**Hand-over after site visit: dial pressure gauge for plant pipework**

The customer runs cooling-water, compressed-air and nitrogen lines. Operators walk the lines and read the pressure by eye. There is no power at the measuring points. They want a dial gauge for 0 to 600 kPa, 10,000 a year.

**What it must do**
- Accuracy class 1.0, nominal size 160 to EN 837-1. Steps of 10 kPa must be readable from 2 m.
- Steady pressure to 600 kPa, varying pressure to 400 kPa, and 660 kPa briefly without damage.
- If the pressure part bursts, the window must stay in place.
- Ten years' service. Every two years the plant's workshop checks each gauge and resets zero, span and linearity with hand tools.
- Some gauges stand near pumps. The workshop must be able to add a damping liquid to those.

**What it fits**
- It stands upright on a gauge valve whose swivel nut draws it down without turning it: male M20 x 1.5 connection, with a 6 mm spigot 3 mm long and a flat washer round it. Fitters hold the gauge with a 17 mm spanner.
- Room: 180 mm wide, 225 mm above the sealing face, 45 mm in front of the connection's axis. A wall stands 35 mm behind that axis.
- Mass at most 1.2 kg, because the valve alone carries it.

**Surroundings**
- Outdoors, hosed down, IP65, -30 to +50 °C. Cleaned with soapy water.
- Medium up to 100 °C, with some chloride. The plant bars copper alloys, solder and rubber from contact with it.

**The maker**
A gauge works used to small press and lathe work. It buys sheet only in its stocked thicknesses, and its dies can't pierce holes narrower than the sheet is thick.

---

**What one per cent means here**

Class 1.0 allows 6 kPa. On a 270° scale that is 2.7° of pointer. The other hard cases are 660 kPa in the pressure part, a burst inside a closed case, and a sealed case that warms up. From 20 to 50 °C, trapped air gains 101 x 30/293 = 10 kPa. The gauge would read low by that much, so the case must breathe.

**Turning pressure into movement**

With no power on site, the pressure itself must drive the pointer. A flat 316L diaphragm 100 mm across, held to 170 MPa, must be 2.7 mm thick for 660 kPa and then moves only about 0.2 mm. A curved flat-oval tube moves far more. Mine has a 58 mm radius and a 240° arc, which leaves 6.6 mm to the case wall on its widest side. I estimate that it opens 3° at 600 kPa. The link pin is 76.5 mm from the arc's centroid, so it travels 76.5 x 0.052 = 4.0 mm.

The section is 19.05 x 4 mm with a 0.6 mm wall. Its flat side spans 15.05 mm, so at 660 kPa it bears 0.66 x 15.05² / (2 x 0.6²) = 208 MPa. Annealed 316L yields at about 170 MPa, so the arc relies on the hardness it gains in rolling, still to be measured after stress relief. A 0.5 mm wall would bear 299 MPa.

Socket, tube and tip cap are all 316L and welded. Nothing else touches the medium.

**From 4 mm to 270°**

A crank on the pointer's shaft would need a radius of 4.0/4.71 = 0.85 mm, and a crank can't pull through 270° anyway. A toothed sector and pinion can. The link pulls a 9.8 mm lever through 22.5°, and 204:17 teeth multiply that by twelve. The link stays within about 11° of square to the lever, which keeps the scale nearly even.

The gears stand 0.05 mm further apart than their pitch circles so that they don't bind. Backlash is then 0.03 + 2 x 0.05 x tan 20° = 0.066 mm, or 1.5° at the pinion, more than half the permitted error. A 0.1 x 0.4 mm hairspring, wound half a turn, takes it up with about 0.07 N mm at zero.

The sector's window meets a pillar at 303.6° of scale, or 675 kPa, so a 660 kPa surge doesn't reach the stop.

**Keeping the case out of the reading**

One per cent of the tip's travel is 0.04 mm. A movement screwed to the thin case back would shift that much with a knock. A 3.04 mm carrier plate therefore stands on a ledge of the socket, which also holds the tube. The case hangs on the same socket, with a keyed hole welded round. The spanner holds the socket and never loads the case.

**A light case that opens by hand**

A 3 mm cast case weighs about 0.95 kg, against 0.30 kg in 0.91 mm sheet, and would take the gauge past 1.2 kg. So the case is deep drawn in 304, with two flats drawn into the wall for socket and fill plug. Holes are pierced after drawing.

A crimped bezel can't be reopened every two years. Screws would find fewer than two M3 threads in 0.91 mm sheet. I use a bayonet: six lugs climb 2.6 mm ramps on the case's turned-back rim in a 20° twist. This folds a silicone lip by 1.5 mm. Silicone stays soft at -30 °C, where common nitrile stiffens.

**If the tube bursts**

A 25 mm silicone plug in the back should leave at about 55 kPa, an estimate still to be tested. The 4 mm acrylic window then bears about 1.26 x 0.055 x 75.25²/4² = 25 MPa, against a strength near 70. Plain glass would break into shards. The open hole has about 70 times the area of the 3 mm port that feeds the leak. The plug stands 10.5 mm clear of the wall behind and is free after 3.5 mm.

An 8 mm hole on top was meant for the damping liquid. Its plug has a pull tab and carries the porous vent.

**Three settings from the front**

- Zero: the pointer's hub sits on a 1:20 taper, so it pulls off and taps back on.
- Span: the lower link screw slides along a slot, for levers of 8 to 12 mm.
- Linearity: the movement turns 4° either way about a peg on the pinion's axis.

**Making 10,000 a year**

- Plates, sector, link and tip cap are blanked from stocked sheet. Bearings are drilled and reamed together in one jig, because their spacing sets the gear mesh. The carrier's 2.6 mm post holes and two M3 tapping holes are too narrow to pierce, so they are drilled, with its 3.2 mm screw holes in the same jig.
- Link screws, link nut, pillars, posts and stop pin are headed from wire; the last three are riveted in place.
- Socket, arbor, pinion, hub and collet are turned. Pinion and sector are then hobbed.
- The aluminium dial is laser cut, with scale, numerals and holes in one set-up. The aluminium pointer is stamped.
- Gasket and plugs are compression moulded, with undercuts small enough to strip out.
- The bezel is drawn like the case, the tube rolled to its arc and stress relieved, the hairspring coiled, and the window cut from sheet.
- Bought: M2 and M3 screws, washers, the hairspring's taper pin and the PTFE vent.

**Order of assembly**

1. Weld the tube to the socket, then the cap to the tube. Pass the socket out through the case wall at a slant and weld round it.
2. Rivet the posts in the carrier and screw it to the socket.
3. Build the movement, pin the hairspring, rivet the front plate and oil the pivots. Screw it to the carrier and join the link to the tip.
4. Fit the dial. Press the pointer on at a test pressure, with an anvil through the back hole behind the carrier.
5. Fit the back plug. Put window and gasket into the bezel, twist it on, then add fill plug and vent.

**Check against the brief**

- 0 to 600 kPa: met on the scale, but missed in the tube with the medium at 100 °C. There a steady 600 kPa puts 165 x 600/660 = 150 MPa on the soft wall, past its yield of about 145 (see 660 kPa). A stop pin that gave the pointer a definite rest position 3.5° up the scale would hide the first 8 kPa. Mine stands 4° below zero, more than the permitted error of 2.7°, so the pointer stands free at zero and a shifted zero shows.
- 10 kPa steps from 2 m: to be tested. Ticks stand 4.7 mm apart and are 0.6 mm wide. Without numerals an operator would have to count up to 60 of them, so every 100 kPa has its numeral, about 7 mm high.
- Class 1.0 and the other rules of EN 837-1 for size 160: missed on overpressure, otherwise to be tested. The standard's 1.25 x 600 = 750 kPa puts 165 x 750/660 = 188 MPa on the soft wall; a 0.7 mm wall would bear 138.
- 660 kPa: missed with the medium at 100 °C, otherwise to be tested. Beside the welds the wall is soft, and I estimate 165 MPa there against a yield of 170. That margin is only 3%, and with the medium at 100 °C the yield drops to about 145, so this tube would fail. Its wall must grow to 0.7 mm, for 165 x (0.6/0.7)² = 121 MPa; it then opens only about 2.2°, by my estimate, which asks for a lever of 9.8 x 2.2/3 = 7.2 mm. There the link nut would strike the arbor's collar, so lever, nut and gears have to be worked out again.
- 400 kPa varying and ten years: to be tested by cycling.
- Burst: to be tested. The plug may leave anywhere from 30 to 90 kPa. At 90 kPa the window bears 40 MPa and pushes on the bezel with 1,600 N, or 267 N on each lug, which overlaps the rim by about 1 mm.
- Workshop resetting: met; all three settings are reached from the front once the bezel, pointer and dial are off.
- Damping liquid: missed. The filling hole is there, but a full case is too heavy (see mass) and must stay dry; oil on the pivot is to be tested instead, and the customer asked whether it will do.
- Connection and spanner: met, M20 x 1.5 with a 6 mm spigot 3 mm long and 17 mm flats.
- Room: met. 163 mm wide, 202.5 mm above the sealing face, 35.5 mm in front of the axis and 24.5 mm behind, against 180, 225, 45 and 35.
- Mass: met dry, 0.895 kg; missed with the case filled, as 0.7 litre of glycerine adds 0.7 x 1.26 = 0.88 kg. Near pumps, the workshop must instead put thicker silicone oil on the pinion's front pivot, in reach once the dial is off; its drag has to be tested.
- IP65: to be tested. The lip's force varies widely with tolerances, so first samples should be at the loose end. Soap can wet the porous vent and let water in; if the test shows that, the vent must be an oil-repellent one.
- -30 to +50 °C and 100 °C medium: missed for the medium, as the tube's wall is too thin at 100 °C (see 660 kPa). Chloride can crack stressed 316L above about 60 °C: the customer must give its level, which may call for another alloy. Standing water can freeze and burst the tube, so ask how the lines are kept from frost; if they aren't, the gauge needs a diaphragm seal, for which only 22.5 mm of height and 0.3 kg are left, so the customer may have to allow more. Otherwise materials suit, and the gauge is laid out for -40 to +60 °C; to be tested.
- Barred materials: met, as only welded 316L touches the medium. The tube is a dead end that can't be flushed, so the gauge is unfit for media that crystallise.
- Stocked sheet and piercing limits: met. The narrowest pierced opening, the sector's 2.2 mm slot, is in 1.21 mm sheet; narrower holes are drilled. The die that lances the bezel's lugs on collapsing jaws is unproven and not costed, so it must be tried and priced first.
- 10,000 a year: not shown. Press loads and laser times have to be worked out for the maker's machines.

The model below still has the 0.6 mm tube wall. The tube, with its questions of chloride and frost, holds up the release of every gauge, the test of the thicker oil only of those near pumps.

design.py (build123d, millimetres) builds the pieces and their assembly, and ends with product, the parts list, where each made piece names the folder of its shop programs. Its other words: bodies: what moves as one, the first standing still; joins: how the copies of a body hold; joints: a tree, each at 0 in the pose drawn; holds_by: the pair that keeps a setting, or hand, or load; stops: copies that meet at the end of a range; loops: pins that close a linkage; couples: gears, screws, belts and cables; springs: their two ends; order: each copy with the way it comes from, and how far; show: about six seconds of the product at work; stands: false if it is held, hung or bolted down; mounted: what a wall, door or bench holds; flexes: a piece that bends as the hinge; yearly: how many are made in a year; spec: the ratings, loads, sizes and flows of such a product; turn: leaves its place by turning.

FILE: design.py
"""Stainless Bourdon tube pressure gauge, nominal size 160, 0 to 600 kPa, with a bayonet bezel."""
from math import acos, asin, atan2, cos, degrees, dist, pi, radians, sin, sqrt, tan

from build123d import *


# Face frame: origin in the middle of the dial's face, x to the right, y up, z toward the reader.
CENTRE_H, SOCKET_Z = 124, -19.5
SHEET, CASE_T, PLATE_T, CARRIER_T, POINTER_T = 0.76, 0.91, 1.21, 3.04, 0.46  # stock sheet

# Socket, heights from its tip. Gauge connection M20 x 1.5 with spigot, GOST 2405 / EN 837-1.
THREAD_D, PITCH, THREAD_FROM, THREAD_TO = 20, 1.5, 5, 21
SPIGOT_D, SPIGOT_H, NECK_D = 6, 3, 17.5
SHANK_D, SHANK_FROM, FLATS, FLATS_TO = 22, 23, 17, 40
HEAD_D, HEAD_FROM, KEY_FLATS, SOCKET_H, SEAT_FROM, SEAT_TAP, SEAT_DRILL = 25, 49.5, 22.4, 90, 78, 6.5, 8.5
BORE_D, PORT_D, INLET_D, INLET_TAP = 3.3, 3, 4, 8  # the inlet is tapped M4 for a restrictor, which is an option
PAD_X, PAD_L, POCKET_DEPTH, WELD_PLAY = -5.5, 16, 2, 0.1  # flat pad with an oval pocket for the tube

# Case, window and bezel
CASE_D, BACK_Z, BACK_R, RIM_Z = 150, -42, 3, 5
SOCKET_FLAT, FILL_FLAT, FLAT_TO, FLAT_RUN = 73.5, 74.5, -5, 3  # flats drawn in the wall, from its axis
RIM_D, RIM_R, SKIRT_Z = 161, 1.6, -2.5  # turned-back rim that carries the ramps
BEZEL_D, BEZEL_FRONT, BEZEL_BACK, BEZEL_R, LIP_D = 163, 16, -5.5, 2.5, 150.5
LUGS, LUG_AT, LUG_ARC, DENT_ARC, LUG_Z, LUG_W, LUG_IN = 6, 36, 10, 8.5, -0.5, 3, 1.2
TWIST, NOTCH_W, NOTCH_R, RAMP_RISE = 20, 17, 78.6, 2.6
WINDOW_D, WINDOW_T, WINDOW_Z = 158, 4, 9  # its edge lies under the bezel
GASKET_BORE, GASKET_T, GASKET_RIM = 148, 1.5, 3
# The sealing lip, 60 Shore A, is drawn free. Fitted wet, it folds 1.5 on the rim with 100 N; the bezel turns with 6 to 8 N m
SEAL_H, SEAL_ROOT, SEAL_TIP, SEAL_LEAN = 4, 2.4, 1.2, 2.5
FILL_D, BLOWOUT_D = 8, 25
PLUG_TIGHT, PLUG_WALL, PLUG_BARB, PLUG_L, PLUG_FLANGE = 0.3, 1.8, 0.5, 3.5, 2  # 50 Shore A
FILL_HEAD, TAB_L, TAB_W, TAB_T, VENT_D, VENT_L, VENT_BORE = 5, 14, 7, 1.5, 5, 3, 3  # fill plug and its vent

# Dial and pointer
DIAL_D, DIAL_HOLE, POSTS = 146, 9.5, [(0, 10.5), (-13, -25), (13, -25)]
SCALE_FROM, SWEEP, DIVISIONS, SCALE_R, TICK_DEPTH = 225, 270, 60, 60, 0.2
TICK_W, TICK_L, HALF_L, MAIN_W, MAIN_L = 0.6, 5.5, 8.5, 2, 11
NUMERAL_R, NUMERAL_SIZE = 38, 10  # digits come out about 7 high
LOW_STOP = 229  # the stop pin catches the pointer 4 degrees below zero, so that it stands free at zero
POINTER_Z, BOSS_D, ROOT_W, BLADE_L, BLADE_W, POINTER_L, TIP_W = 3, 12, 4.6, 54, 1.2, 57, 0.5
TAIL_L, TAIL_ROOT, TAIL_W, TAIL_CROWN, TAIL_R = 24.5, 2.4, 11.5, 1, 18
HUB_D, HUB_T, HUB_HOLE = 9.5, 1.5, 1.4
HUB_SEAT, HUB_STAKE, HUB_SLEEVE = 5, 6, 3.6
# Self-locking taper, 1 in 20, stainless on stainless so that heat leaves it tight. The ductile sleeve beds on the nose as it is
# pressed 0.2 past first touch, with about 300 N, and then holds 0.3 N m. A light tap, 100 N, refits it in service
HUB_BORE, HUB_DEPTH, NOSE_TAPER, NOSE_BITE = 2.5, 3, 20, 0.01
PIN_R, PIN_D, PIN_L, PIN_COLLAR = 50, 1.6, 7, 3

# Bourdon tube, flat oval: its arc opens 3 degrees at 600 kPa. At 660 kPa the soft wall beside each weld bears 165 MPa
TUBE_R, TUBE_ARC, TUBE_W, TUBE_H, TUBE_WALL, TUBE_LEAD = 58, 240, 4, 19.05, 0.6, 4
CAP_W, CAP_REACH, CAP_BEND, CAP_EYE, CAP_COLLAR = 8, 11, 1.25, 10, 0.8
LINK_L, LINK_W, LEVER, SHOULDER_D, SHOULDER_L, EYE_PLAY = 42, 7.5, 9.8, 4, 1, 0.1
SCREW_D, SCREW_L, SCREW_HEAD_D, SCREW_HEAD_H, SCREW_SLOT = 2, 3.5, 5.5, 1.4, 0.6  # link screws
NUT_D, NUT_T, NUT_LIP, NUT_GROOVE = 10.5, 2.2, 0.7, CAP_W + 0.3  # sliding nut behind the sector

# Movement, heights from the back plate's inner face
MODULE, PINION_TEETH, WHEEL_TEETH, BACKLASH = 0.3, 17, 204, 0.03  # gears, 12 to 1
MESH_ROOM = 0.05  # the gears stand this much further apart, so they never bind; the hairspring takes up the play
SLANT, GAP, END_PLAY, FIT, PLAY = -30, 8, 0.1, 0.02, 0.04  # lie of the movement, plate gap, fits
PIVOT_D, FRONT_PIVOT_D, PIVOT_L, SHAFT_D, LEAD_IN = 2, 3, 1.3, 3, 0.15  # shafts
GEAR_FROM, GEAR_TO, SECTOR_TOP, NOSE_L = 3, 6, 5, 2  # levels on the shafts
SECTOR_TEETH, SECTOR_HUB, SECTOR_RIM, SWING, SPAN_SLOT = 33, 10, 3.5, 25.3, (8, 12)  # sector
STUD_D, TENON_D, RIVET_D, RIVET_H, RIVET_HOLE, POST_L = 4, 2.5, 3.6, 0.6, 2.6, 12.5  # pillars and dial posts
PILLARS, BACK_D, ARM_W, MOUNT_R, MOUNT_AT, TRIM, WASHER_T = (-11, 13), 41, 9, 16, 85, 4, 0.5  # plates
CARRIER_W, CARRIER_KNEE, FOOT_W, RIVET_ROOM, CARRIER_SCREWS = 36, -29, 26, 6.5, [(-6, -40), (6, -40)]  # carrier
PEG_D, PEG_H = 6, 0.6  # half-sheared peg that centres the movement in the carrier
COLLAR_D, COLLAR_FROM, ARBOR_NECK, STAKE_H = 4.8, 2.5, 2.6, 0.3  # arbor
COLLET_D, COLLET_BORE, COLLET_L = 5.5, 3.5, 1.7  # collet
HAIR_T, HAIR_W, HAIR_PITCH, HAIR_TURNS, HAIR_LAP, HAIR_WIND = 0.1, 0.4, 0.6, 8, 60, 180  # hairspring
WEDGE_D, WEDGE_L, WEDGE_HOLE, WEDGE_TAPER, WEDGE_BITE = 0.8, 8, 1, 50, 0.025  # taper pin, 1 in 50
M2_CLEAR, M2_WIDE, M3_CLEAR, POST_TAP, POST_DRILL = 2.2, 2.4, 3.2, 4.5, 6  # screw holes


def polar(r, angle, about=(0, 0)):
    return about[0] + r * cos(radians(angle)), about[1] + r * sin(radians(angle))


def bearing(a, b):
    return degrees(atan2(b[1] - a[1], b[0] - a[0]))


def corner(a, b, opposite):
    """Angle between sides a and b of a triangle."""
    return degrees(acos((a * a + b * b - opposite ** 2) / (2 * a * b)))


# Levels behind the dial
CARRIER_Z = -SHEET - POST_L - CARRIER_T
MOVEMENT_Z = CARRIER_Z + CARRIER_T + PLATE_T
LINK_Z = MOVEMENT_Z + SECTOR_TOP
HAIR_Z = GEAR_TO + COLLET_L / 2
PORT_H, POCKET_X = CENTRE_H - TUBE_R, PAD_X + POCKET_DEPTH
KEY_TO = CENTRE_H - SOCKET_FLAT + CASE_T

# Linkage at zero. The tube's tip swings about the centroid of its arc.
RATIO = WHEEL_TEETH / PINION_TEETH
CENTRES = MODULE * (WHEEL_TEETH + PINION_TEETH) / 2 + MESH_ROOM
ARBOR = polar(CENTRES, SLANT)
MOUNTS = [polar(MOUNT_R, SLANT + MOUNT_AT + a) for a in (0, 180)]
PILLAR_PLACES = [polar(x, SLANT) for x in PILLARS]
TUBE_CENTRE, TIP_AT = (POCKET_X - TUBE_LEAD, 0), 270 - TUBE_ARC
TUBE_POLE = polar(TUBE_R * sin(radians(TUBE_ARC / 2)) / radians(TUBE_ARC / 2), 270 - TUBE_ARC / 2, TUBE_CENTRE)
TIP = polar(TUBE_R, TIP_AT, TUBE_CENTRE)
TIP_PIN = polar(CAP_EYE, TIP_AT - 90, TIP)
LEVER_AT = bearing(ARBOR, TIP_PIN) - corner(LEVER, dist(ARBOR, TIP_PIN), LINK_L)
TAIL_PIN = polar(LEVER, LEVER_AT, ARBOR)
SECTOR_AT = SLANT + 180 - SWING / 2

# The hairspring starts as a lap on the collet. The wedge pin presses the edges of its tail against the pillar's hole.
HAIR_R = (COLLET_D + HAIR_T) / 2
HAIR_COILS = [HAIR_R + (i + 1) * HAIR_PITCH / 2 for i in range(2 * HAIR_TURNS)]
HAIR_SEAT = sqrt(WEDGE_HOLE ** 2 - HAIR_W ** 2) / 2
HAIR_LINE = HAIR_R + HAIR_TURNS * HAIR_PITCH + HAIR_SEAT - HAIR_T / 2
HAIR_AT, ANCHOR = SLANT + degrees(acos(HAIR_LINE / PILLARS[0])), PILLAR_PLACES[0]
HAIR_TAIL = sqrt(PILLARS[0] ** 2 - HAIR_LINE ** 2) + STUD_D / 2 + 0.5
WEDGE_ROOM = WEDGE_HOLE / 2 + HAIR_SEAT - HAIR_T
WEDGE_IN = (WEDGE_ROOM - WEDGE_D + WEDGE_BITE) * WEDGE_TAPER

BLADE_AT_PIN = ROOT_W + (BLADE_W - ROOT_W) * PIN_R / BLADE_L
STOP_PIN = polar(PIN_R, LOW_STOP + degrees(asin((BLADE_AT_PIN + PIN_D) / 2 / PIN_R)))

# One bayonet ramp, seen along the radius: stop, land, slope, way in
LAND, ENTRY = polar(RIM_D / 2, LUG_ARC / 2)[1], polar(RIM_D / 2, TWIST - LUG_ARC / 2)[1]
RAMP = [(-LAND, SKIRT_Z - 1), (ENTRY, SKIRT_Z - 1), (ENTRY, LUG_Z + RAMP_RISE), (LAND, LUG_Z), (-LAND, LUG_Z)]
LUG_ANGLES = [LUG_AT + i * 360 / LUGS for i in range(LUGS)]


def tube_angle(pointer):
    """How far the tube has opened when the pointer is so many degrees up the scale."""
    pin = polar(LEVER, LEVER_AT + pointer / RATIO, ARBOR)
    return bearing(TUBE_POLE, pin) + corner(dist(TUBE_POLE, pin), dist(TUBE_POLE, TIP_PIN), LINK_L) - bearing(TUBE_POLE, TIP_PIN)


def outline(points, plane=Plane.XY):
    """Polygon of (x, y), or (x, y, radius) for a rounded corner."""
    with BuildSketch(plane) as shape:
        Polygon(*[p[:2] for p in points], align=None)
        for x, y, radius in (p for p in points if len(p) == 3):
            fillet(shape.vertices().sort_by_distance((x, y, 0))[0], radius)
    return shape.sketch


def stepped(z, *steps):
    """Half section of a shaft that starts at z; each step is (diameter, z at its end)."""
    points = [(0, z)]
    for d, end in steps:
        points += [(d / 2, z), (d / 2, end)]
        z = end
    return points + [(0, z)]


def revolved(points, arc=360):
    """Half section (r, z) revolved about z, evenly to both sides of +x if not all round."""
    with BuildPart() as body:
        revolve(outline(points, Plane.XZ.rotated((0, 0, -(arc % 360) / 2))), Axis.Z, arc)
    return body.part


def tooth_gap(teeth):
    """The gap of a 20 degree involute gear, on +x."""
    r = MODULE * teeth / 2
    base, root, tip = r * cos(radians(20)), r - 1.25 * MODULE, r + 1.2 * MODULE

    def flank(at, side):
        roll = acos(min(base / at, 1))
        return polar(at, side * degrees((pi * MODULE + BACKLASH) / (4 * r) + tan(roll) - roll - tan(radians(20)) + radians(20)))

    with BuildSketch() as gap:
        with BuildLine():
            for side in (-1, 1):
                ThreePointArc(flank(max(base, root), side), flank(r, side), flank(tip, side))
                if base > root:
                    Line(flank(root, side), flank(base, side))
            for at in (root, tip):
                Line(flank(at, -1), flank(at, 1))
        make_face()
    return gap.sketch


def taper_d(z):
    """The hub's bore, so far in front of the dial."""
    return HUB_BORE + (HUB_DEPTH - z) / NOSE_TAPER


def scale_marks():
    """(angle, inner radius, outer radius, width) of each tick."""
    marks = []
    for i in range(DIVISIONS + 1):
        angle = SCALE_FROM - i * SWEEP / DIVISIONS
        marks.append((angle, SCALE_R - (TICK_L if i % 5 else HALF_L), SCALE_R, TICK_W))
        if i % 10 == 0:
            marks.append((angle, SCALE_R - MAIN_L, SCALE_R - TICK_L, MAIN_W))
    return marks


# Half sections (r, z) of the round pieces. A shell is given by its two faces.
CHAMFER = (THREAD_D - NECK_D) / 2
SOCKET = [(0, 0), (SPIGOT_D / 2 - 0.3, 0), (SPIGOT_D / 2, 0.3), (SPIGOT_D / 2, SPIGOT_H), (NECK_D / 2 - 0.3, SPIGOT_H),
          (NECK_D / 2, SPIGOT_H + 0.3), (NECK_D / 2, THREAD_FROM), (THREAD_D / 2, THREAD_FROM + CHAMFER),
          (THREAD_D / 2, THREAD_TO - CHAMFER), (NECK_D / 2, THREAD_TO), (NECK_D / 2, SHANK_FROM),
          (SHANK_D / 2 - 0.5, SHANK_FROM), (SHANK_D / 2, SHANK_FROM + 0.5), (SHANK_D / 2, HEAD_FROM),
          (HEAD_D / 2, HEAD_FROM), (HEAD_D / 2, SOCKET_H), (0, SOCKET_H)]
CASE_OUT = [(0, BACK_Z), (CASE_D / 2, BACK_Z, BACK_R), (CASE_D / 2, RIM_Z - CASE_T, RIM_R),
            (RIM_D / 2 - CASE_T, RIM_Z - CASE_T, RIM_R), (RIM_D / 2 - CASE_T, SKIRT_Z)]
CASE_IN = [(0, BACK_Z + CASE_T), (CASE_D / 2 - CASE_T, BACK_Z + CASE_T, BACK_R - CASE_T), (CASE_D / 2 - CASE_T, RIM_Z, RIM_R + CASE_T),
           (RIM_D / 2, RIM_Z, RIM_R + CASE_T), (RIM_D / 2, SKIRT_Z)]
LIP_Z = WINDOW_Z + WINDOW_T
BEZEL_OUT = [(LIP_D / 2, LIP_Z), (LIP_D / 2, BEZEL_FRONT, BEZEL_R), (BEZEL_D / 2, BEZEL_FRONT, BEZEL_R), (BEZEL_D / 2, BEZEL_BACK)]
BEZEL_IN = [(LIP_D / 2 + SHEET, LIP_Z), (LIP_D / 2 + SHEET, BEZEL_FRONT - SHEET, BEZEL_R - SHEET),
            (BEZEL_D / 2 - SHEET, BEZEL_FRONT - SHEET, BEZEL_R - SHEET), (BEZEL_D / 2 - SHEET, BEZEL_BACK)]
PINION = stepped(END_PLAY - PEG_H - PIVOT_L, (PIVOT_D - PLAY, END_PLAY - PEG_H), (SHAFT_D, GEAR_FROM), (MODULE * (PINION_TEETH + 2), GEAR_TO),
                 (COLLET_BORE + FIT, GEAR_TO + COLLET_L))[:-1]
PINION += [((COLLET_BORE - FIT) / 2, GAP - END_PLAY), *stepped(GAP - END_PLAY, (FRONT_PIVOT_D - PLAY, -1 - MOVEMENT_Z))[1:-1],
           *[((taper_d(z) + NOSE_BITE) / 2, z - MOVEMENT_Z) for z in (-1, NOSE_L)], (0, NOSE_L - MOVEMENT_Z)]
ARBOR_SHAFT = stepped(END_PLAY - PIVOT_L, (PIVOT_D - PLAY, END_PLAY), (SHAFT_D, COLLAR_FROM), (COLLAR_D, SECTOR_TOP - PLATE_T), (SHAFT_D + FIT, SECTOR_TOP),
                      (RIVET_D, SECTOR_TOP + STAKE_H), (ARBOR_NECK, GAP - END_PLAY), (PIVOT_D - PLAY, GAP + PIVOT_L - LEAD_IN))[:-1]
ARBOR_SHAFT += [((PIVOT_D - PLAY) / 2 - LEAD_IN, GAP + PIVOT_L), (0, GAP + PIVOT_L)]
HUB = stepped(0, (HUB_SLEEVE, POINTER_Z - STAKE_H), (HUB_STAKE, POINTER_Z), (HUB_SEAT, POINTER_Z + POINTER_T), (HUB_D, POINTER_Z + POINTER_T + HUB_T))
PILLAR = stepped(-PLATE_T - RIVET_H, (RIVET_D, -PLATE_T), (TENON_D, 0), (STUD_D, GAP), (TENON_D, GAP + PLATE_T), (RIVET_D, GAP + PLATE_T + RIVET_H))
POST = stepped(-CARRIER_T - RIVET_H, (RIVET_D, -CARRIER_T), (TENON_D, 0), (STUD_D, POST_L))
PIN = stepped(-SHEET - RIVET_H, (1.5 * PIN_D, -SHEET), (PIN_D, 0), (PIN_COLLAR, 0.7), (PIN_D, PIN_L - 0.3))[:-1] + [(PIN_D / 2 - 0.3, PIN_L), (0, PIN_L)]
LINK_SCREW = stepped(-SCREW_L, (SCREW_D, 0), (SHOULDER_D - EYE_PLAY, SHOULDER_L), (SCREW_HEAD_D, SHOULDER_L + SCREW_HEAD_H))
LINK_NUT = stepped(-NUT_T, (NUT_D, NUT_LIP))
MIDDLE_UP = (Align.CENTER, Align.CENTER, Align.MIN)
MIDDLE_DOWN = (Align.CENTER, Align.CENTER, Align.MAX)


def make_socket():
    seat = CARRIER_Z - SOCKET_Z
    with BuildPart() as socket:
        add(revolved(SOCKET))
        # Spanner flats; then two that key the head in the case, and whose shoulders sit on its wall
        for across, start, end in (FLATS, SHANK_FROM, FLATS_TO), (KEY_FLATS, HEAD_FROM, KEY_TO):
            with Locations((0, 0, start)), GridLocations(across + SHANK_D, 0, 2, 1):
                Box(SHANK_D, SHANK_D, end - start, align=MIDDLE_UP, mode=Mode.SUBTRACT)
        with Locations((0, -seat - HEAD_D / 2, SEAT_FROM)):  # carrier seat and ledge
            Box(HEAD_D, HEAD_D, HEAD_D, align=MIDDLE_UP, mode=Mode.SUBTRACT)
        with Locations((PAD_X - HEAD_D / 2, 0, PORT_H)):  # the pad lays the tube's seam open all round
            Box(HEAD_D, HEAD_D + 1, PAD_L, mode=Mode.SUBTRACT)
        with BuildSketch(Plane.YZ.offset(PAD_X)), Locations((0, PORT_H)):
            SlotOverall(TUBE_H + WELD_PLAY, TUBE_W + WELD_PLAY)
        extrude(amount=POCKET_DEPTH, mode=Mode.SUBTRACT)
        for d, depth in (INLET_D, INLET_TAP), (BORE_D, PORT_H + 2):
            Cylinder(d / 2, depth, align=MIDDLE_UP, mode=Mode.SUBTRACT)
        with BuildSketch(Plane.YZ), Locations((0, PORT_H)):
            Circle(PORT_D / 2)
        extrude(amount=POCKET_X, mode=Mode.SUBTRACT)
        for d, depth in (3, SEAT_TAP), (2.5, SEAT_DRILL):  # M3 for the carrier
            with BuildSketch(Plane.XZ.offset(seat)), Locations((0, CENTRE_H)), Locations(*CARRIER_SCREWS):
                Circle(d / 2)
            extrude(amount=-depth, mode=Mode.SUBTRACT)
    return socket.part


def bayonet_cut(angle):
    """What is cut from the rim for one lug: its ramp, and the notch by which it comes in"""
    with BuildPart() as cut:
        extrude(outline(RAMP, Plane.YZ.rotated((0, 0, angle)).offset(NOTCH_R)), 3, both=True)
        with PolarLocations(NOTCH_R + 2, 1, angle + TWIST):
            Box(4, NOTCH_W, 2 * BEZEL_FRONT)
    return cut.part


def flattened(points, inset=0):
    """Revolved, less the flats for socket and fill plug. They run out at the back, so the punch draws them"""
    with BuildPart() as body:
        add(revolved(points))
        for r, side in (SOCKET_FLAT - inset, -1), (FILL_FLAT - inset, 1):
            back, wall, heel = BACK_Z + inset, CASE_D / 2 + 0.1 - inset, r - BACK_R - 1
            flat = [(heel, back - 1), (heel, back), (r, back, BACK_R - inset), (r, FLAT_TO + inset / 4, BACK_R + inset),
                    (wall, FLAT_TO + FLAT_RUN + inset / 4), (wall, back - 1)]
            extrude(outline(flat, Plane.XZ.rotated((0, 0, 90 * side))), HEAD_D, both=True, mode=Mode.SUBTRACT)
    return body.part


def socket_hole():
    with BuildSketch() as hole:
        Circle((HEAD_D + WELD_PLAY) / 2)
        Rectangle(KEY_FLATS + WELD_PLAY, 2 * HEAD_D, mode=Mode.INTERSECT)
    return hole.sketch


def make_case():
    with BuildPart() as case:
        add(flattened(CASE_OUT + [*CASE_IN[:-3:-1], (0, RIM_Z)]))
        add(flattened(CASE_IN[:3] + [(RIM_D, RIM_Z), (0, BEZEL_FRONT)], CASE_T), mode=Mode.SUBTRACT)
        for angle in LUG_ANGLES:
            add(bayonet_cut(angle), mode=Mode.SUBTRACT)
        with BuildSketch(Plane.XZ), Locations((0, SOCKET_Z)):
            add(socket_hole())
        extrude(amount=CASE_D, mode=Mode.SUBTRACT)
        with BuildSketch(Plane.XZ), Locations((0, SOCKET_Z)):
            Circle(FILL_D / 2)
        extrude(amount=-CASE_D, mode=Mode.SUBTRACT)
        Hole(BLOWOUT_D / 2)
    return case.part


def lug(r, arc):
    """The wedge by which the skirt's face at r is lanced inward."""
    return revolved([(r - LUG_IN, LUG_Z), (r, LUG_Z - LUG_W), (r, LUG_Z)], arc)


def make_bezel():
    inside, outside = lug(BEZEL_D / 2 - SHEET, LUG_ARC), lug(BEZEL_D / 2, DENT_ARC)
    with BuildPart() as bezel:
        add(revolved(BEZEL_OUT + BEZEL_IN[::-1]))
        with PolarLocations(0, LUGS, LUG_AT):
            add(inside)
            add(outside, mode=Mode.SUBTRACT)
    return bezel.part


def make_window():
    with BuildPart() as window:
        Cylinder(WINDOW_D / 2, WINDOW_T, align=MIDDLE_UP)
    return window.part


def make_gasket():
    root, tip = WINDOW_D / 2, WINDOW_D / 2 - SEAL_LEAN
    with BuildPart() as gasket:
        with BuildSketch(Plane.XY.offset(-GASKET_T)):
            Circle(RIM_D / 2)
            Circle(GASKET_BORE / 2, mode=Mode.SUBTRACT)
        extrude(amount=GASKET_T + GASKET_RIM)
        Cylinder(WINDOW_D / 2, GASKET_RIM, align=MIDDLE_UP, mode=Mode.SUBTRACT)  # centres the window
        add(revolved([(root - SEAL_ROOT, -GASKET_T), (tip - SEAL_TIP, -GASKET_T - SEAL_H, 0.4),
                      (tip, -GASKET_T - SEAL_H, 0.4), (root, -GASKET_T)]))  # the lip centres itself in the case's mouth
    return gasket.part


def plug(d, head):
    """Hollow plug for a hole of d: flange outside on z = 0, barb behind the wall"""
    r = d / 2 + PLUG_TIGHT
    return revolved([(0, 0), (r - PLUG_WALL, 0), (r - PLUG_WALL + 0.2, -PLUG_L), (d / 2 - 0.2, -PLUG_L), (r + PLUG_BARB, -CASE_T - 0.6),
                     (r + PLUG_BARB, -CASE_T), (r, -CASE_T), (r, 0), (r + PLUG_FLANGE, 0), (r + PLUG_FLANGE, head, 0.5), (0, head)])


def make_fill_plug():
    with BuildPart() as fill:
        add(plug(FILL_D, FILL_HEAD))
        with BuildSketch(Plane.XY.offset(PLUG_FLANGE)):  # pull tab
            SlotCenterPoint((0, TAB_L / 2), (0, TAB_L), TAB_W)
        extrude(amount=TAB_T)
        with Locations((0, 0, FILL_HEAD)):  # air passage, and the vent's seat
            CounterBoreHole(VENT_BORE / 2, (VENT_D - PLUG_TIGHT) / 2, VENT_L)
    return fill.part


def make_vent():
    """Porous PTFE: air passes and water doesn't, so the case stays at the pressure outside"""
    with BuildPart() as vent:
        Cylinder(VENT_D / 2, VENT_L, align=MIDDLE_DOWN)
    return vent.part


def make_blowout_plug():
    return plug(BLOWOUT_D, PLUG_FLANGE)  # silicone stays soft at -40 C; it leaves at about 55 kPa


def make_dial():
    with BuildPart() as dial:
        Cylinder(DIAL_D / 2, SHEET, align=MIDDLE_DOWN)
        Hole(DIAL_HOLE / 2)
        with Locations(*POSTS):
            Hole(M2_WIDE / 2)
        with Locations(STOP_PIN):
            Hole((PIN_D + 0.2) / 2)
        with BuildSketch():
            for angle, inner, outer, width in scale_marks():
                with Locations(polar((inner + outer) / 2, angle)):
                    Rectangle(outer - inner, width, rotation=angle)
            for i in range(0, DIVISIONS + 1, 10):  # a numeral at every 100 kPa
                with Locations(polar(NUMERAL_R, SCALE_FROM - i * SWEEP / DIVISIONS)):
                    Text(str(10 * i), NUMERAL_SIZE)
            with Locations((0, -NUMERAL_R)):
                Text("kPa", NUMERAL_SIZE)
        extrude(amount=-TICK_DEPTH, mode=Mode.SUBTRACT)
    return dial.part


def make_pointer():
    side = [(0, ROOT_W / 2), (BLADE_L, BLADE_W / 2), (POINTER_L, TIP_W / 2)]
    with BuildPart() as pointer:
        with BuildSketch():
            Polygon(*[(x, -y) for x, y in side], *side[::-1], align=None)
            add(outline([(0, TAIL_ROOT / 2), (-TAIL_L, TAIL_W / 2, 0.6), (-TAIL_L - TAIL_CROWN, 0, TAIL_R),
                         (-TAIL_L, -TAIL_W / 2, 0.6), (0, -TAIL_ROOT / 2)]))  # counterweight
            Circle(BOSS_D / 2)
            Circle((HUB_SEAT + 0.1) / 2, mode=Mode.SUBTRACT)
        extrude(amount=POINTER_T)
    return pointer.part


def make_hub(section=HUB):
    with BuildPart() as hub:
        add(revolved(section))
        Hole(HUB_HOLE / 2)
        Cylinder(HUB_BORE / 2, HUB_DEPTH + 0.3, align=MIDDLE_UP, mode=Mode.SUBTRACT)
        Cone(taper_d(0) / 2, HUB_BORE / 2, HUB_DEPTH, align=MIDDLE_UP, mode=Mode.SUBTRACT)
    return hub.part


def make_stop_pin():
    return revolved(PIN)


def make_bourdon_tube():
    with BuildPart() as tube:
        with BuildSketch(Plane.YZ) as oval, Locations((-TUBE_R, 0)):
            SlotOverall(TUBE_H, TUBE_W, rotation=90)
            SlotOverall(TUBE_H - 2 * TUBE_WALL, TUBE_W - 2 * TUBE_WALL, rotation=90, mode=Mode.SUBTRACT)
        extrude(amount=TUBE_LEAD)
        revolve(oval.sketch, -Axis.Z, TUBE_ARC)
    return tube.part


def make_tip_cap():
    """Closes the tube on x = 0; its lug points along x."""
    top = LINK_Z - SOCKET_Z
    end = CAP_EYE + CAP_W / 2
    with BuildPart() as cap:
        extrude(outline([(0, -CAP_REACH), (PLATE_T, -CAP_REACH), (PLATE_T, top - PLATE_T, CAP_BEND), (end, top - PLATE_T), (end, top),
                         (0, top, CAP_BEND + PLATE_T)], Plane.XZ), CAP_W / 2, both=True)
        fillet(cap.edges().filter_by(Axis.Z).group_by(Axis.X)[-1], CAP_W / 2 - 1)
        with Locations((CAP_EYE, 0, top - PLATE_T)):  # drawn collar, tapped M2
            Cylinder((SCREW_D + PLATE_T) / 2, CAP_COLLAR, align=MIDDLE_DOWN)
            Hole(SCREW_D / 2)
    return cap.part


def make_link():
    with BuildPart() as link:
        with BuildSketch():
            SlotCenterPoint((LINK_L / 2, 0), (LINK_L, 0), LINK_W)
        extrude(amount=SHEET)
        with Locations((0, 0), (LINK_L, 0)):
            Hole(SHOULDER_D / 2)
    return link.part


def make_link_screw():
    with BuildPart() as screw:
        add(revolved(LINK_SCREW))
        with Locations((0, 0, LINK_SCREW[-1][1])):
            Box(LINK_W, SCREW_SLOT, SCREW_SLOT, align=MIDDLE_DOWN, mode=Mode.SUBTRACT)
    return screw.part


def make_link_nut():
    """Its lips straddle the sector's tail, so it needs no spanner."""
    with BuildPart() as nut:
        add(revolved(LINK_NUT))
        Box(NUT_D, NUT_GROOVE, NUT_LIP, align=MIDDLE_UP, mode=Mode.SUBTRACT)
        Hole(SCREW_D / 2)
    return nut.part


def sector_blank():
    rim, half = MODULE * (WHEEL_TEETH + 2) / 2, 180 * SECTOR_TEETH / WHEEL_TEETH
    tail = LEVER_AT - SECTOR_AT
    stop = SWING / 2 + degrees(asin(STUD_D / 2 / (CENTRES - PILLARS[1])))
    with BuildSketch() as window:  # one side meets the pillar a tenth past full scale
        Circle(rim - SECTOR_RIM)
        Polygon((0, 0), polar(rim, -stop), (2 * rim, 0), polar(rim, stop + 6), align=None, mode=Mode.INTERSECT)
        fillet(window.vertices(), 2.5)
    with BuildSketch() as blank:
        Circle(rim)
        Polygon((1 - SECTOR_HUB / 2, 0), polar(rim, -half), (2 * rim, 0), polar(rim, half), align=None, mode=Mode.INTERSECT)
        Circle(SECTOR_HUB / 2)
        with PolarLocations(SPAN_SLOT[1] / 2, 1, tail):
            SlotCenterToCenter(SPAN_SLOT[1], CAP_W)
        fillet(blank.vertices().filter_by(lambda v: abs(Vector(v).length - SECTOR_HUB / 2) < 0.01), 1.5)
        with PolarLocations(sum(SPAN_SLOT) / 2, 1, tail):  # sets the span, for tubes that open 2.5 to 3.6 degrees
            SlotCenterToCenter(SPAN_SLOT[1] - SPAN_SLOT[0], M2_CLEAR, mode=Mode.SUBTRACT)
        add(window.sketch, mode=Mode.SUBTRACT)
        Circle(SHAFT_D / 2, mode=Mode.SUBTRACT)
    return blank.sketch


def make_sector():
    gap, pitch = tooth_gap(WHEEL_TEETH), 360 / WHEEL_TEETH
    with BuildPart() as sector:
        with BuildSketch():
            add(sector_blank())
            with PolarLocations(0, SECTOR_TEETH + 1, -pitch * SECTOR_TEETH / 2, pitch * (SECTOR_TEETH + 1)):
                add(gap, mode=Mode.SUBTRACT)
        extrude(amount=PLATE_T)
    return sector.part


def make_arbor():
    return revolved(ARBOR_SHAFT)


def make_pinion():
    gap = tooth_gap(PINION_TEETH)
    with BuildPart() as pinion:
        add(revolved(PINION))
        with BuildSketch(Plane.XY.offset(GEAR_FROM)), PolarLocations(0, PINION_TEETH, 180 / PINION_TEETH):
            add(gap)
        extrude(amount=GEAR_TO - GEAR_FROM, mode=Mode.SUBTRACT)
    return pinion.part


def make_collet():
    with BuildPart() as collet:
        Cylinder(COLLET_D / 2, COLLET_L)
        Hole(COLLET_BORE / 2)
    return collet.part


def make_hairspring():
    with BuildPart() as spring:
        with BuildLine():
            run = CenterArc((0, 0), HAIR_R, 0, HAIR_LAP)
            for radius in HAIR_COILS:
                run = JernArc(run @ 1, run % 1, radius, 180)
            Line(run @ 1, run @ 1 + (run % 1) * HAIR_TAIL)
        with BuildSketch(Plane.XZ), Locations((HAIR_R, 0)):
            Rectangle(HAIR_T, HAIR_W)
        sweep()
    return spring.part


def make_pillar(section=PILLAR):
    with BuildPart() as pillar:
        add(revolved(section))
        with Locations(Plane.XZ), Locations((0, HAIR_Z)):
            Hole(WEDGE_HOLE / 2)
    return pillar.part


def make_front_plate():
    with BuildPart() as plate:
        with BuildSketch():
            SlotCenterPoint(((PILLARS[0] + CENTRES) / 2, 0), (CENTRES, 0), ARM_W)
        extrude(amount=PLATE_T)
        for x, d in (0, FRONT_PIVOT_D), (CENTRES, PIVOT_D), *[(x, RIVET_HOLE) for x in PILLARS]:
            with Locations((x, 0)):
                Hole(d / 2)
    return plate.part


def make_back_plate():
    slots = [(CenterArc((0, 0), r, angle - TRIM, 2 * TRIM), width)
             for r, angle, width in ((MOUNT_R, MOUNT_AT, M3_CLEAR), (MOUNT_R, MOUNT_AT + 180, M3_CLEAR), (POSTS[0][1], 90 - SLANT, STUD_D + 0.6))]
    with BuildPart() as plate:
        with BuildSketch() as blank:
            Circle(BACK_D / 2)
            SlotCenterPoint((CENTRES / 2, 0), (CENTRES, 0), ARM_W)
            fillet(blank.vertices().filter_by_position(Axis.X, 0, BACK_D / 2), 4)
            for arc, width in slots:  # the movement turns in these to suit the tube's tip
                SlotArc(arc, width, mode=Mode.SUBTRACT)
        extrude(amount=PLATE_T)
        Cylinder(PEG_D / 2, PEG_H, align=MIDDLE_DOWN)
        with Locations((0, 0, PLATE_T)):
            Hole(PEG_D / 2, PEG_H)
        for x, d in (0, PIVOT_D), (CENTRES, PIVOT_D), *[(x, RIVET_HOLE) for x in PILLARS]:
            with Locations((x, 0)):
                Hole(d / 2)
    return plate.part


def make_carrier():
    """Its foot stands on the socket's ledge, which squares it."""
    side = [(FOOT_W / 2, SEAT_FROM - CENTRE_H, 2), (CARRIER_W / 2, CARRIER_KNEE, 4), (CARRIER_W / 2, 0)]
    with BuildPart() as carrier:
        with BuildSketch() as blank:
            Circle(BACK_D / 2)
            add(outline(side + [(-x, *rest) for x, *rest in side[::-1]]))
            fillet(blank.vertices().filter_by_position(Axis.Y, -BACK_D / 2, -1), 4)
        extrude(amount=CARRIER_T)
        for places, d in (POSTS, RIVET_HOLE), (MOUNTS, 3), (CARRIER_SCREWS, M3_CLEAR), (PILLAR_PLACES, RIVET_ROOM), ([(0, 0)], PEG_D + 0.1):
            with Locations(*places):
                Hole(d / 2)
    return carrier.part


def make_dial_post(section=POST):
    with BuildPart() as post:
        add(revolved(section))
        with Locations((0, 0, POST_L)):  # M2
            Hole(2 / 2, POST_TAP)
            Hole(1.6 / 2, POST_DRILL)
    return post.part


def pan_screw(d, length, head_d, head_h):
    """ISO 7045, cross recess."""
    with BuildPart() as screw:
        add(revolved(stepped(-length, (d, 0), (head_d, head_h))))
        fillet(screw.edges().sort_by(Axis.Z)[-1], 0.55 * head_h)
        with Locations((0, 0, head_h)), PolarLocations(0, 2, 0, 180):
            Box(0.55 * head_d, 0.25 * d, 0.6 * head_h, align=MIDDLE_DOWN, mode=Mode.SUBTRACT)
    return screw.part


def make_washer():
    """ISO 7089 M3."""
    with BuildPart() as washer:
        Cylinder(7 / 2, WASHER_T, align=MIDDLE_UP)
        Hole(3.2 / 2)
    return washer.part


def make_wedge_pin():
    """ISO 2339 taper pin."""
    return revolved([(0, 0), (WEDGE_D / 2, 0), ((WEDGE_D + WEDGE_L / WEDGE_TAPER) / 2, WEDGE_L), (0, WEDGE_L)])


FACE = Pos(0, 0, CENTRE_H) * Rot(90, 0, 0)


def on_face(xy=(0, 0), z=0, angle=0):
    return FACE * Pos(*xy, z) * Rot(0, 0, angle)


def point(xy, z):
    return list(on_face(xy, z).position)


def way(angle):
    return [cos(radians(angle)), 0, sin(radians(angle))]


if __name__ == "__main__":
    post, pillar, link_screw, washer = make_dial_post(), make_pillar(), make_link_screw(), make_washer()
    dial_screw, movement_screw, carrier_screw = pan_screw(2, 4, 4, 1.6), pan_screw(3, 5, 5.6, 2.4), pan_screw(3, 8, 5.6, 2.4)
    anchor, top = on_face(ANCHOR, MOVEMENT_Z + HAIR_Z, HAIR_AT), Pos(0, -SOCKET_Z, CENTRE_H + FILL_FLAT)
    assembly = Compound(children=[
        Pos(0, -SOCKET_Z, 0) * make_socket(),  # Socket-1
        FACE * make_case(),  # Case-1
        FACE * make_bezel(),  # Bezel-1
        on_face(z=WINDOW_Z) * make_window(),  # Window-1
        on_face(z=WINDOW_Z) * make_gasket(),  # Gasket-1
        top * make_fill_plug(),  # Fill plug-1
        top * Pos(0, 0, FILL_HEAD) * make_vent(),  # Vent-1
        on_face(z=BACK_Z) * Rot(180, 0, 0) * make_blowout_plug(),  # Blowout plug-1
        on_face(TUBE_CENTRE, SOCKET_Z) * make_bourdon_tube(),  # Bourdon tube-1
        on_face(TIP, SOCKET_Z, TIP_AT - 90) * make_tip_cap(),  # Tip cap-1
        on_face(TAIL_PIN, LINK_Z + END_PLAY, bearing(TAIL_PIN, TIP_PIN)) * make_link(),  # Link-1
        *[on_face(at, LINK_Z) * link_screw for at in (TIP_PIN, TAIL_PIN)],  # Link screw
        on_face(TAIL_PIN, LINK_Z - PLATE_T, LEVER_AT) * make_link_nut(),  # Link nut-1
        on_face(z=CARRIER_Z) * make_carrier(),  # Carrier-1
        *[on_face(at, CARRIER_Z + CARRIER_T) * carrier_screw for at in CARRIER_SCREWS],  # Carrier screw
        *[on_face(at, CARRIER_Z + CARRIER_T) * post for at in POSTS],  # Dial post
        on_face(z=MOVEMENT_Z - PLATE_T, angle=SLANT) * make_back_plate(),  # Back plate-1
        on_face(z=MOVEMENT_Z + GAP, angle=SLANT) * make_front_plate(),  # Front plate-1
        *[on_face(at, MOVEMENT_Z, HAIR_AT) * pillar for at in PILLAR_PLACES],  # Pillar
        *[on_face(at, MOVEMENT_Z) * washer for at in MOUNTS],  # Washer
        *[on_face(at, MOVEMENT_Z + WASHER_T) * movement_screw for at in MOUNTS],  # Movement screw
        on_face(ARBOR, MOVEMENT_Z) * make_arbor(),  # Arbor-1
        on_face(ARBOR, LINK_Z - PLATE_T, SECTOR_AT) * make_sector(),  # Sector-1
        on_face(z=MOVEMENT_Z, angle=SLANT + 180 + RATIO * SWING / 2) * make_pinion(),  # Pinion-1
        on_face(z=MOVEMENT_Z + HAIR_Z) * make_collet(),  # Collet-1
        on_face(z=MOVEMENT_Z + HAIR_Z, angle=HAIR_AT - HAIR_LAP) * make_hairspring(),  # Hairspring-1
        anchor * Pos((WEDGE_HOLE - WEDGE_ROOM) / 2, STUD_D / 2 - WEDGE_IN) * Rot(-90, 0, 0) * make_wedge_pin(),  # Wedge pin-1
        FACE * make_dial(),  # Dial-1
        *[on_face(at) * dial_screw for at in POSTS],  # Dial screw
        on_face(STOP_PIN) * make_stop_pin(),  # Stop pin-1
        FACE * make_hub(),  # Hub-1
        on_face(z=POINTER_Z, angle=SCALE_FROM) * make_pointer(),  # Pointer-1
    ])


def made(folder, material="stainless steel 304", finish="stainless steel", **more):
    return {"folder": folder, "material": material, "finish": finish, **more}


def thread(male, d, pitch, start, end):
    return [{"male": male, "d": d, "pitch": pitch, "from": [0, 0, start], "to": [0, 0, end]}]


def put(*copies, side=(0, -1, 0), travel=40):
    return {"put": list(copies), "from": list(side), "travel": travel}


FRONT, BEHIND = [0, -1, 0], [0, 1, 0]
TILT = 19.5  # the socket passes through the case wall at this slant, with the tube clear of the rim
FULL_SCALE, OVERLOAD = tube_angle(SWEEP), tube_angle(RATIO * SWING)
WETTED = "stainless steel 316L"

product = {
    "name": "Bourdon tube pressure gauge, 160 mm, 0 to 600 kPa",
    "yearly": 10000,
    "pieces": {
        "Socket": made("socket", WETTED, threads=thread(True, THREAD_D, PITCH, THREAD_FROM, THREAD_TO)),
        "Case": made("case"),
        "Bezel": made("bezel", finish="polished stainless steel"),  # its lugs are lanced before it is fitted
        "Window": made("window", "acrylic", "clear"),
        "Gasket": made("gasket", "silicone", "#4f8fd6 rubber"),
        "Fill plug": made("fill_plug", "silicone", "black rubber"),
        "Blowout plug": made("blowout_plug", "silicone", "black rubber"),
        "Bourdon tube": made("bourdon_tube", WETTED, flexible=True),  # a measuring spring: free at zero pressure
        "Tip cap": made("tip_cap", WETTED),
        "Link": made("link"),
        "Link screw": made("link_screw", threads=thread(True, SCREW_D, 0.4, -SCREW_L, -0.4)),
        "Link nut": made("link_nut", threads=thread(False, SCREW_D, 0.4, 0, -NUT_T)),
        "Carrier": made("carrier"),
        "Dial post": made("dial_post", set=True),
        "Back plate": made("back_plate"),
        "Front plate": made("front_plate"),
        "Pillar": made("pillar", set=True),
        "Arbor": made("arbor", set=True),
        "Sector": made("sector"),
        "Pinion": made("pinion", "stainless steel 303"),
        "Collet": made("collet"),
        "Hairspring": made("hairspring", "stainless spring steel 301", flexible=True),
        "Dial": made("dial", "aluminium 5052-H32", "white paint"),
        "Stop pin": made("stop_pin", set=True),
        "Hub": made("hub", set=True),
        "Pointer": made("pointer", "aluminium 5052-H32", "black paint"),
        "Vent": {"bought": "porous PTFE vent plug 5 x 3, water repellent, IP67", "material": "PTFE", "finish": "white plastic", "grams": 0.08},
        "Washer": {"bought": "ISO7089 M3", "finish": "stainless steel"},
        "Carrier screw": {"bought": "ISO7045 M3x8", "finish": "stainless steel"},
        "Movement screw": {"bought": "ISO7045 M3x5", "finish": "stainless steel"},
        "Dial screw": {"bought": "ISO7045 M2x4", "finish": "stainless steel"},
        "Wedge pin": {"bought": "taper pin ISO 2339 0.8 x 8", "material": "stainless steel 303", "finish": "stainless steel", "grams": 0.04},
    },
    "bodies": {
        # The span (link screw in the sector's slot) and the movement's trim are clamped settings, taken as fixed
        "frame": ["Socket-1", "Case-1"],
        "tip": ["Tip cap-1", "Link screw-1"],
        "link": ["Link-1"],
        "bezel": ["Bezel-1"],
        "sector": ["Sector-1", "Arbor-1", "Link screw-2", "Link nut-1"],
        "pointer": ["Pinion-1", "Collet-1", "Hairspring-1", "Hub-1", "Pointer-1"],  # only the spring's inner end turns
    },
    "joins": [
        ["Bourdon tube-1", "Socket-1", "weld"], ["Tip cap-1", "Bourdon tube-1", "weld"], ["Case-1", "Socket-1", "weld"],  # laser, all round
        *[[f"Dial post-{i}", "Carrier-1", "stake"] for i in (1, 2, 3)],
        *[[f"Pillar-{i}", plate, "stake"] for i in (1, 2) for plate in ("Back plate-1", "Front plate-1")],
        ["Arbor-1", "Sector-1", "press"], ["Arbor-1", "Sector-1", "stake"],
        ["Collet-1", "Pinion-1", "press"],
        ["Hairspring-1", "Collet-1", "weld"],  # two laser spots through the lap
        ["Wedge pin-1", "Pillar-1", "press"],  # the taper wedges itself and the spring's tail in the hole
        ["Hub-1", "Pinion-1", "press"],  # a taper seat, pulled off to reset zero
        ["Hub-1", "Pointer-1", "stake"], ["Stop pin-1", "Dial-1", "stake"],
        ["Fill plug-1", "Case-1", "snap"], ["Blowout plug-1", "Case-1", "snap"], ["Vent-1", "Fill plug-1", "press"],
        ["Link screw-1", "Tip cap-1", "glue"], ["Link screw-2", "Link nut-1", "glue"],
        *[[f"Dial screw-{i}", f"Dial post-{i}", "glue"] for i in (1, 2, 3)],
        *[[f"Carrier screw-{i}", "Socket-1", "glue"] for i in (1, 2)], *[[f"Movement screw-{i}", "Carrier-1", "glue"] for i in (1, 2)],
    ],
    "joints": [
        # The whole arc uncoils; a hinge at its centroid gives the tip the same path
        {"name": "pressure", "type": "hinge", "on": "frame", "moves": "tip", "at": point(TUBE_POLE, SOCKET_Z), "axis": FRONT,
         "range": [0, OVERLOAD], "flexes": "Bourdon tube-1", "holds_by": "load"},
        {"name": "link", "type": "hinge", "on": "tip", "moves": "link", "at": point(TIP_PIN, LINK_Z), "axis": FRONT},
        {"name": "sector", "type": "hinge", "on": "frame", "moves": "sector", "at": point(ARBOR, LINK_Z), "axis": FRONT},
        {"name": "pointer", "type": "hinge", "on": "frame", "moves": "pointer", "at": point((0, 0), LINK_Z), "axis": FRONT, "range": [-RATIO * SWING, 0]},
        {"name": "bayonet", "type": "hinge", "on": "frame", "moves": "bezel", "at": point((0, 0), LUG_Z), "axis": FRONT,
         "range": [0, TWIST + 1], "holds_by": ["Bezel-1", "Case-1"]},
    ],
    "loops": [{"between": ["link", "sector"], "at": point(TAIL_PIN, LINK_Z), "axis": FRONT}],
    "couples": [{"follows": "pointer", "drive": "sector", "ratio": -RATIO, "between": ["Pinion-1", "Sector-1"]}],
    "stops": [  # the stop pin stands below zero, outside the range of pressure
              {"joint": "pressure", "at": OVERLOAD, "between": ["Sector-1", "Pillar-2"]},
              {"joint": "bayonet", "at": 0, "between": ["Bezel-1", "Case-1"]}],
    "springs": [{"copy": "Bourdon tube-1", "from": ["frame", point((POCKET_X, -TUBE_R), SOCKET_Z)], "to": ["tip", point(TIP, SOCKET_Z)]},
                {"copy": "Hairspring-1", "from": ["pointer", point(polar(HAIR_R, HAIR_AT - HAIR_LAP), MOVEMENT_Z + HAIR_Z)],
                 "to": ["frame", point(ANCHOR, MOVEMENT_Z + HAIR_Z)]}],
    "order": [
        {"group": "element", "steps": [{"put": ["Socket-1"]}, put("Bourdon tube-1", side=way(180), travel=15),
                                       put("Tip cap-1", side=way(TIP_AT - 90), travel=10)]},
        {"put": ["Case-1"]},
        {"put": ["@element"], "turn": {"at": [0, -SOCKET_Z - HEAD_D / 2, KEY_TO], "axis": [1, 0, 0], "angle": TILT},
         "path": [[0, *polar(55, 90 + TILT)], [0, -60, 0]]},
        {"group": "carrier", "steps": [{"put": ["Carrier-1"]}, put("Dial post-1", "Dial post-2", "Dial post-3")]},
        put("@carrier"), put("Carrier screw-1", "Carrier screw-2"),
        {"group": "sector", "steps": [{"put": ["Sector-1"]}, put("Arbor-1", side=BEHIND), put("Link-1"), put("Link screw-2"), put("Link nut-1", side=BEHIND)]},
        {"group": "pinion", "steps": [{"put": ["Pinion-1"]}, put("Collet-1"), put("Hairspring-1")]},
        # With the gears meshed and the sector held at zero, the spring's tail is led half a turn round, threaded and pinned.
        # A drop of damping oil, 15 Pa s, in each pivot steadies the pointer and keeps the bearings from galling.
        {"group": "movement", "steps": [{"put": ["Back plate-1"]}, put("Pillar-1", "Pillar-2"), put("@sector"), put("@pinion"),
                                        put("Wedge pin-1", side=way(HAIR_AT + 90), travel=20), put("Front plate-1")]},
        put("@movement"), put("Washer-1", "Washer-2"), put("Movement screw-1", "Movement screw-2"), put("Link screw-1"),
        {"group": "dial", "steps": [{"put": ["Dial-1"]}, put("Stop pin-1")]},
        put("@dial"), put("Dial screw-1", "Dial screw-2", "Dial screw-3"),
        {"group": "pointer", "steps": [{"put": ["Pointer-1"]}, put("Hub-1")]},
        put("@pointer"),  # an anvil through the blow-out hole backs the carrier; pressed on at a test pressure, not at rest
        put("Blowout plug-1", side=BEHIND),
        # The window drops in between the lugs; the loose gasket is bent past them and tucked round the window's edge.
        {"group": "bezel", "steps": [{"put": ["Bezel-1"]}, put("Window-1", side=BEHIND), put("Gasket-1", side=BEHIND)]},
        {**put("@bezel"), "turn": {"at": point((0, 0), 0), "axis": FRONT, "angle": TWIST}},
        put("Fill plug-1", side=(0, 0, 1)), put("Vent-1", side=(0, 0, 1)),  # the case stays dry: glycerine would take it past 1.2 kg
    ],
    "show": [{"move": {"pressure": FULL_SCALE}, "seconds": 2.5}, {"move": {"pressure": FULL_SCALE / 2}, "seconds": 1.2},
             {"move": {"pressure": FULL_SCALE * 2 / 3}, "seconds": 0.8}, {"move": {"pressure": 0}, "seconds": 1.5}],
    "stands": False,
    "mounted": ["Socket-1"],
    "spec": {
        "size": [BEZEL_D, BEZEL_FRONT - BACK_Z + 2, CENTRE_H + BEZEL_D / 2], "grams": 895, "bar": 6, "ip": 65, "range_c": [-40, 60],
        "mates": [["Socket-1", "M20x1.5", [0, -SOCKET_Z, SPIGOT_H], [0, 0, -1]]],
        "wetted": ["Socket-1", "Bourdon tube-1", "Tip cap-1"],
        "loads": [{"in": "Bourdon tube-1", "bar": 6.6}],
        "flows": [{"of": "water", "bar": 6, "in": [0, -SOCKET_Z, 1], "out": point(polar(TUBE_R, TIP_AT + 3, TUBE_CENTRE), SOCKET_Z), "bore": PORT_D}],
        "work": [{"drive": "pressure", "by": "fluid", "out": "pointer", "travel": RATIO * SWING}],
    },
}
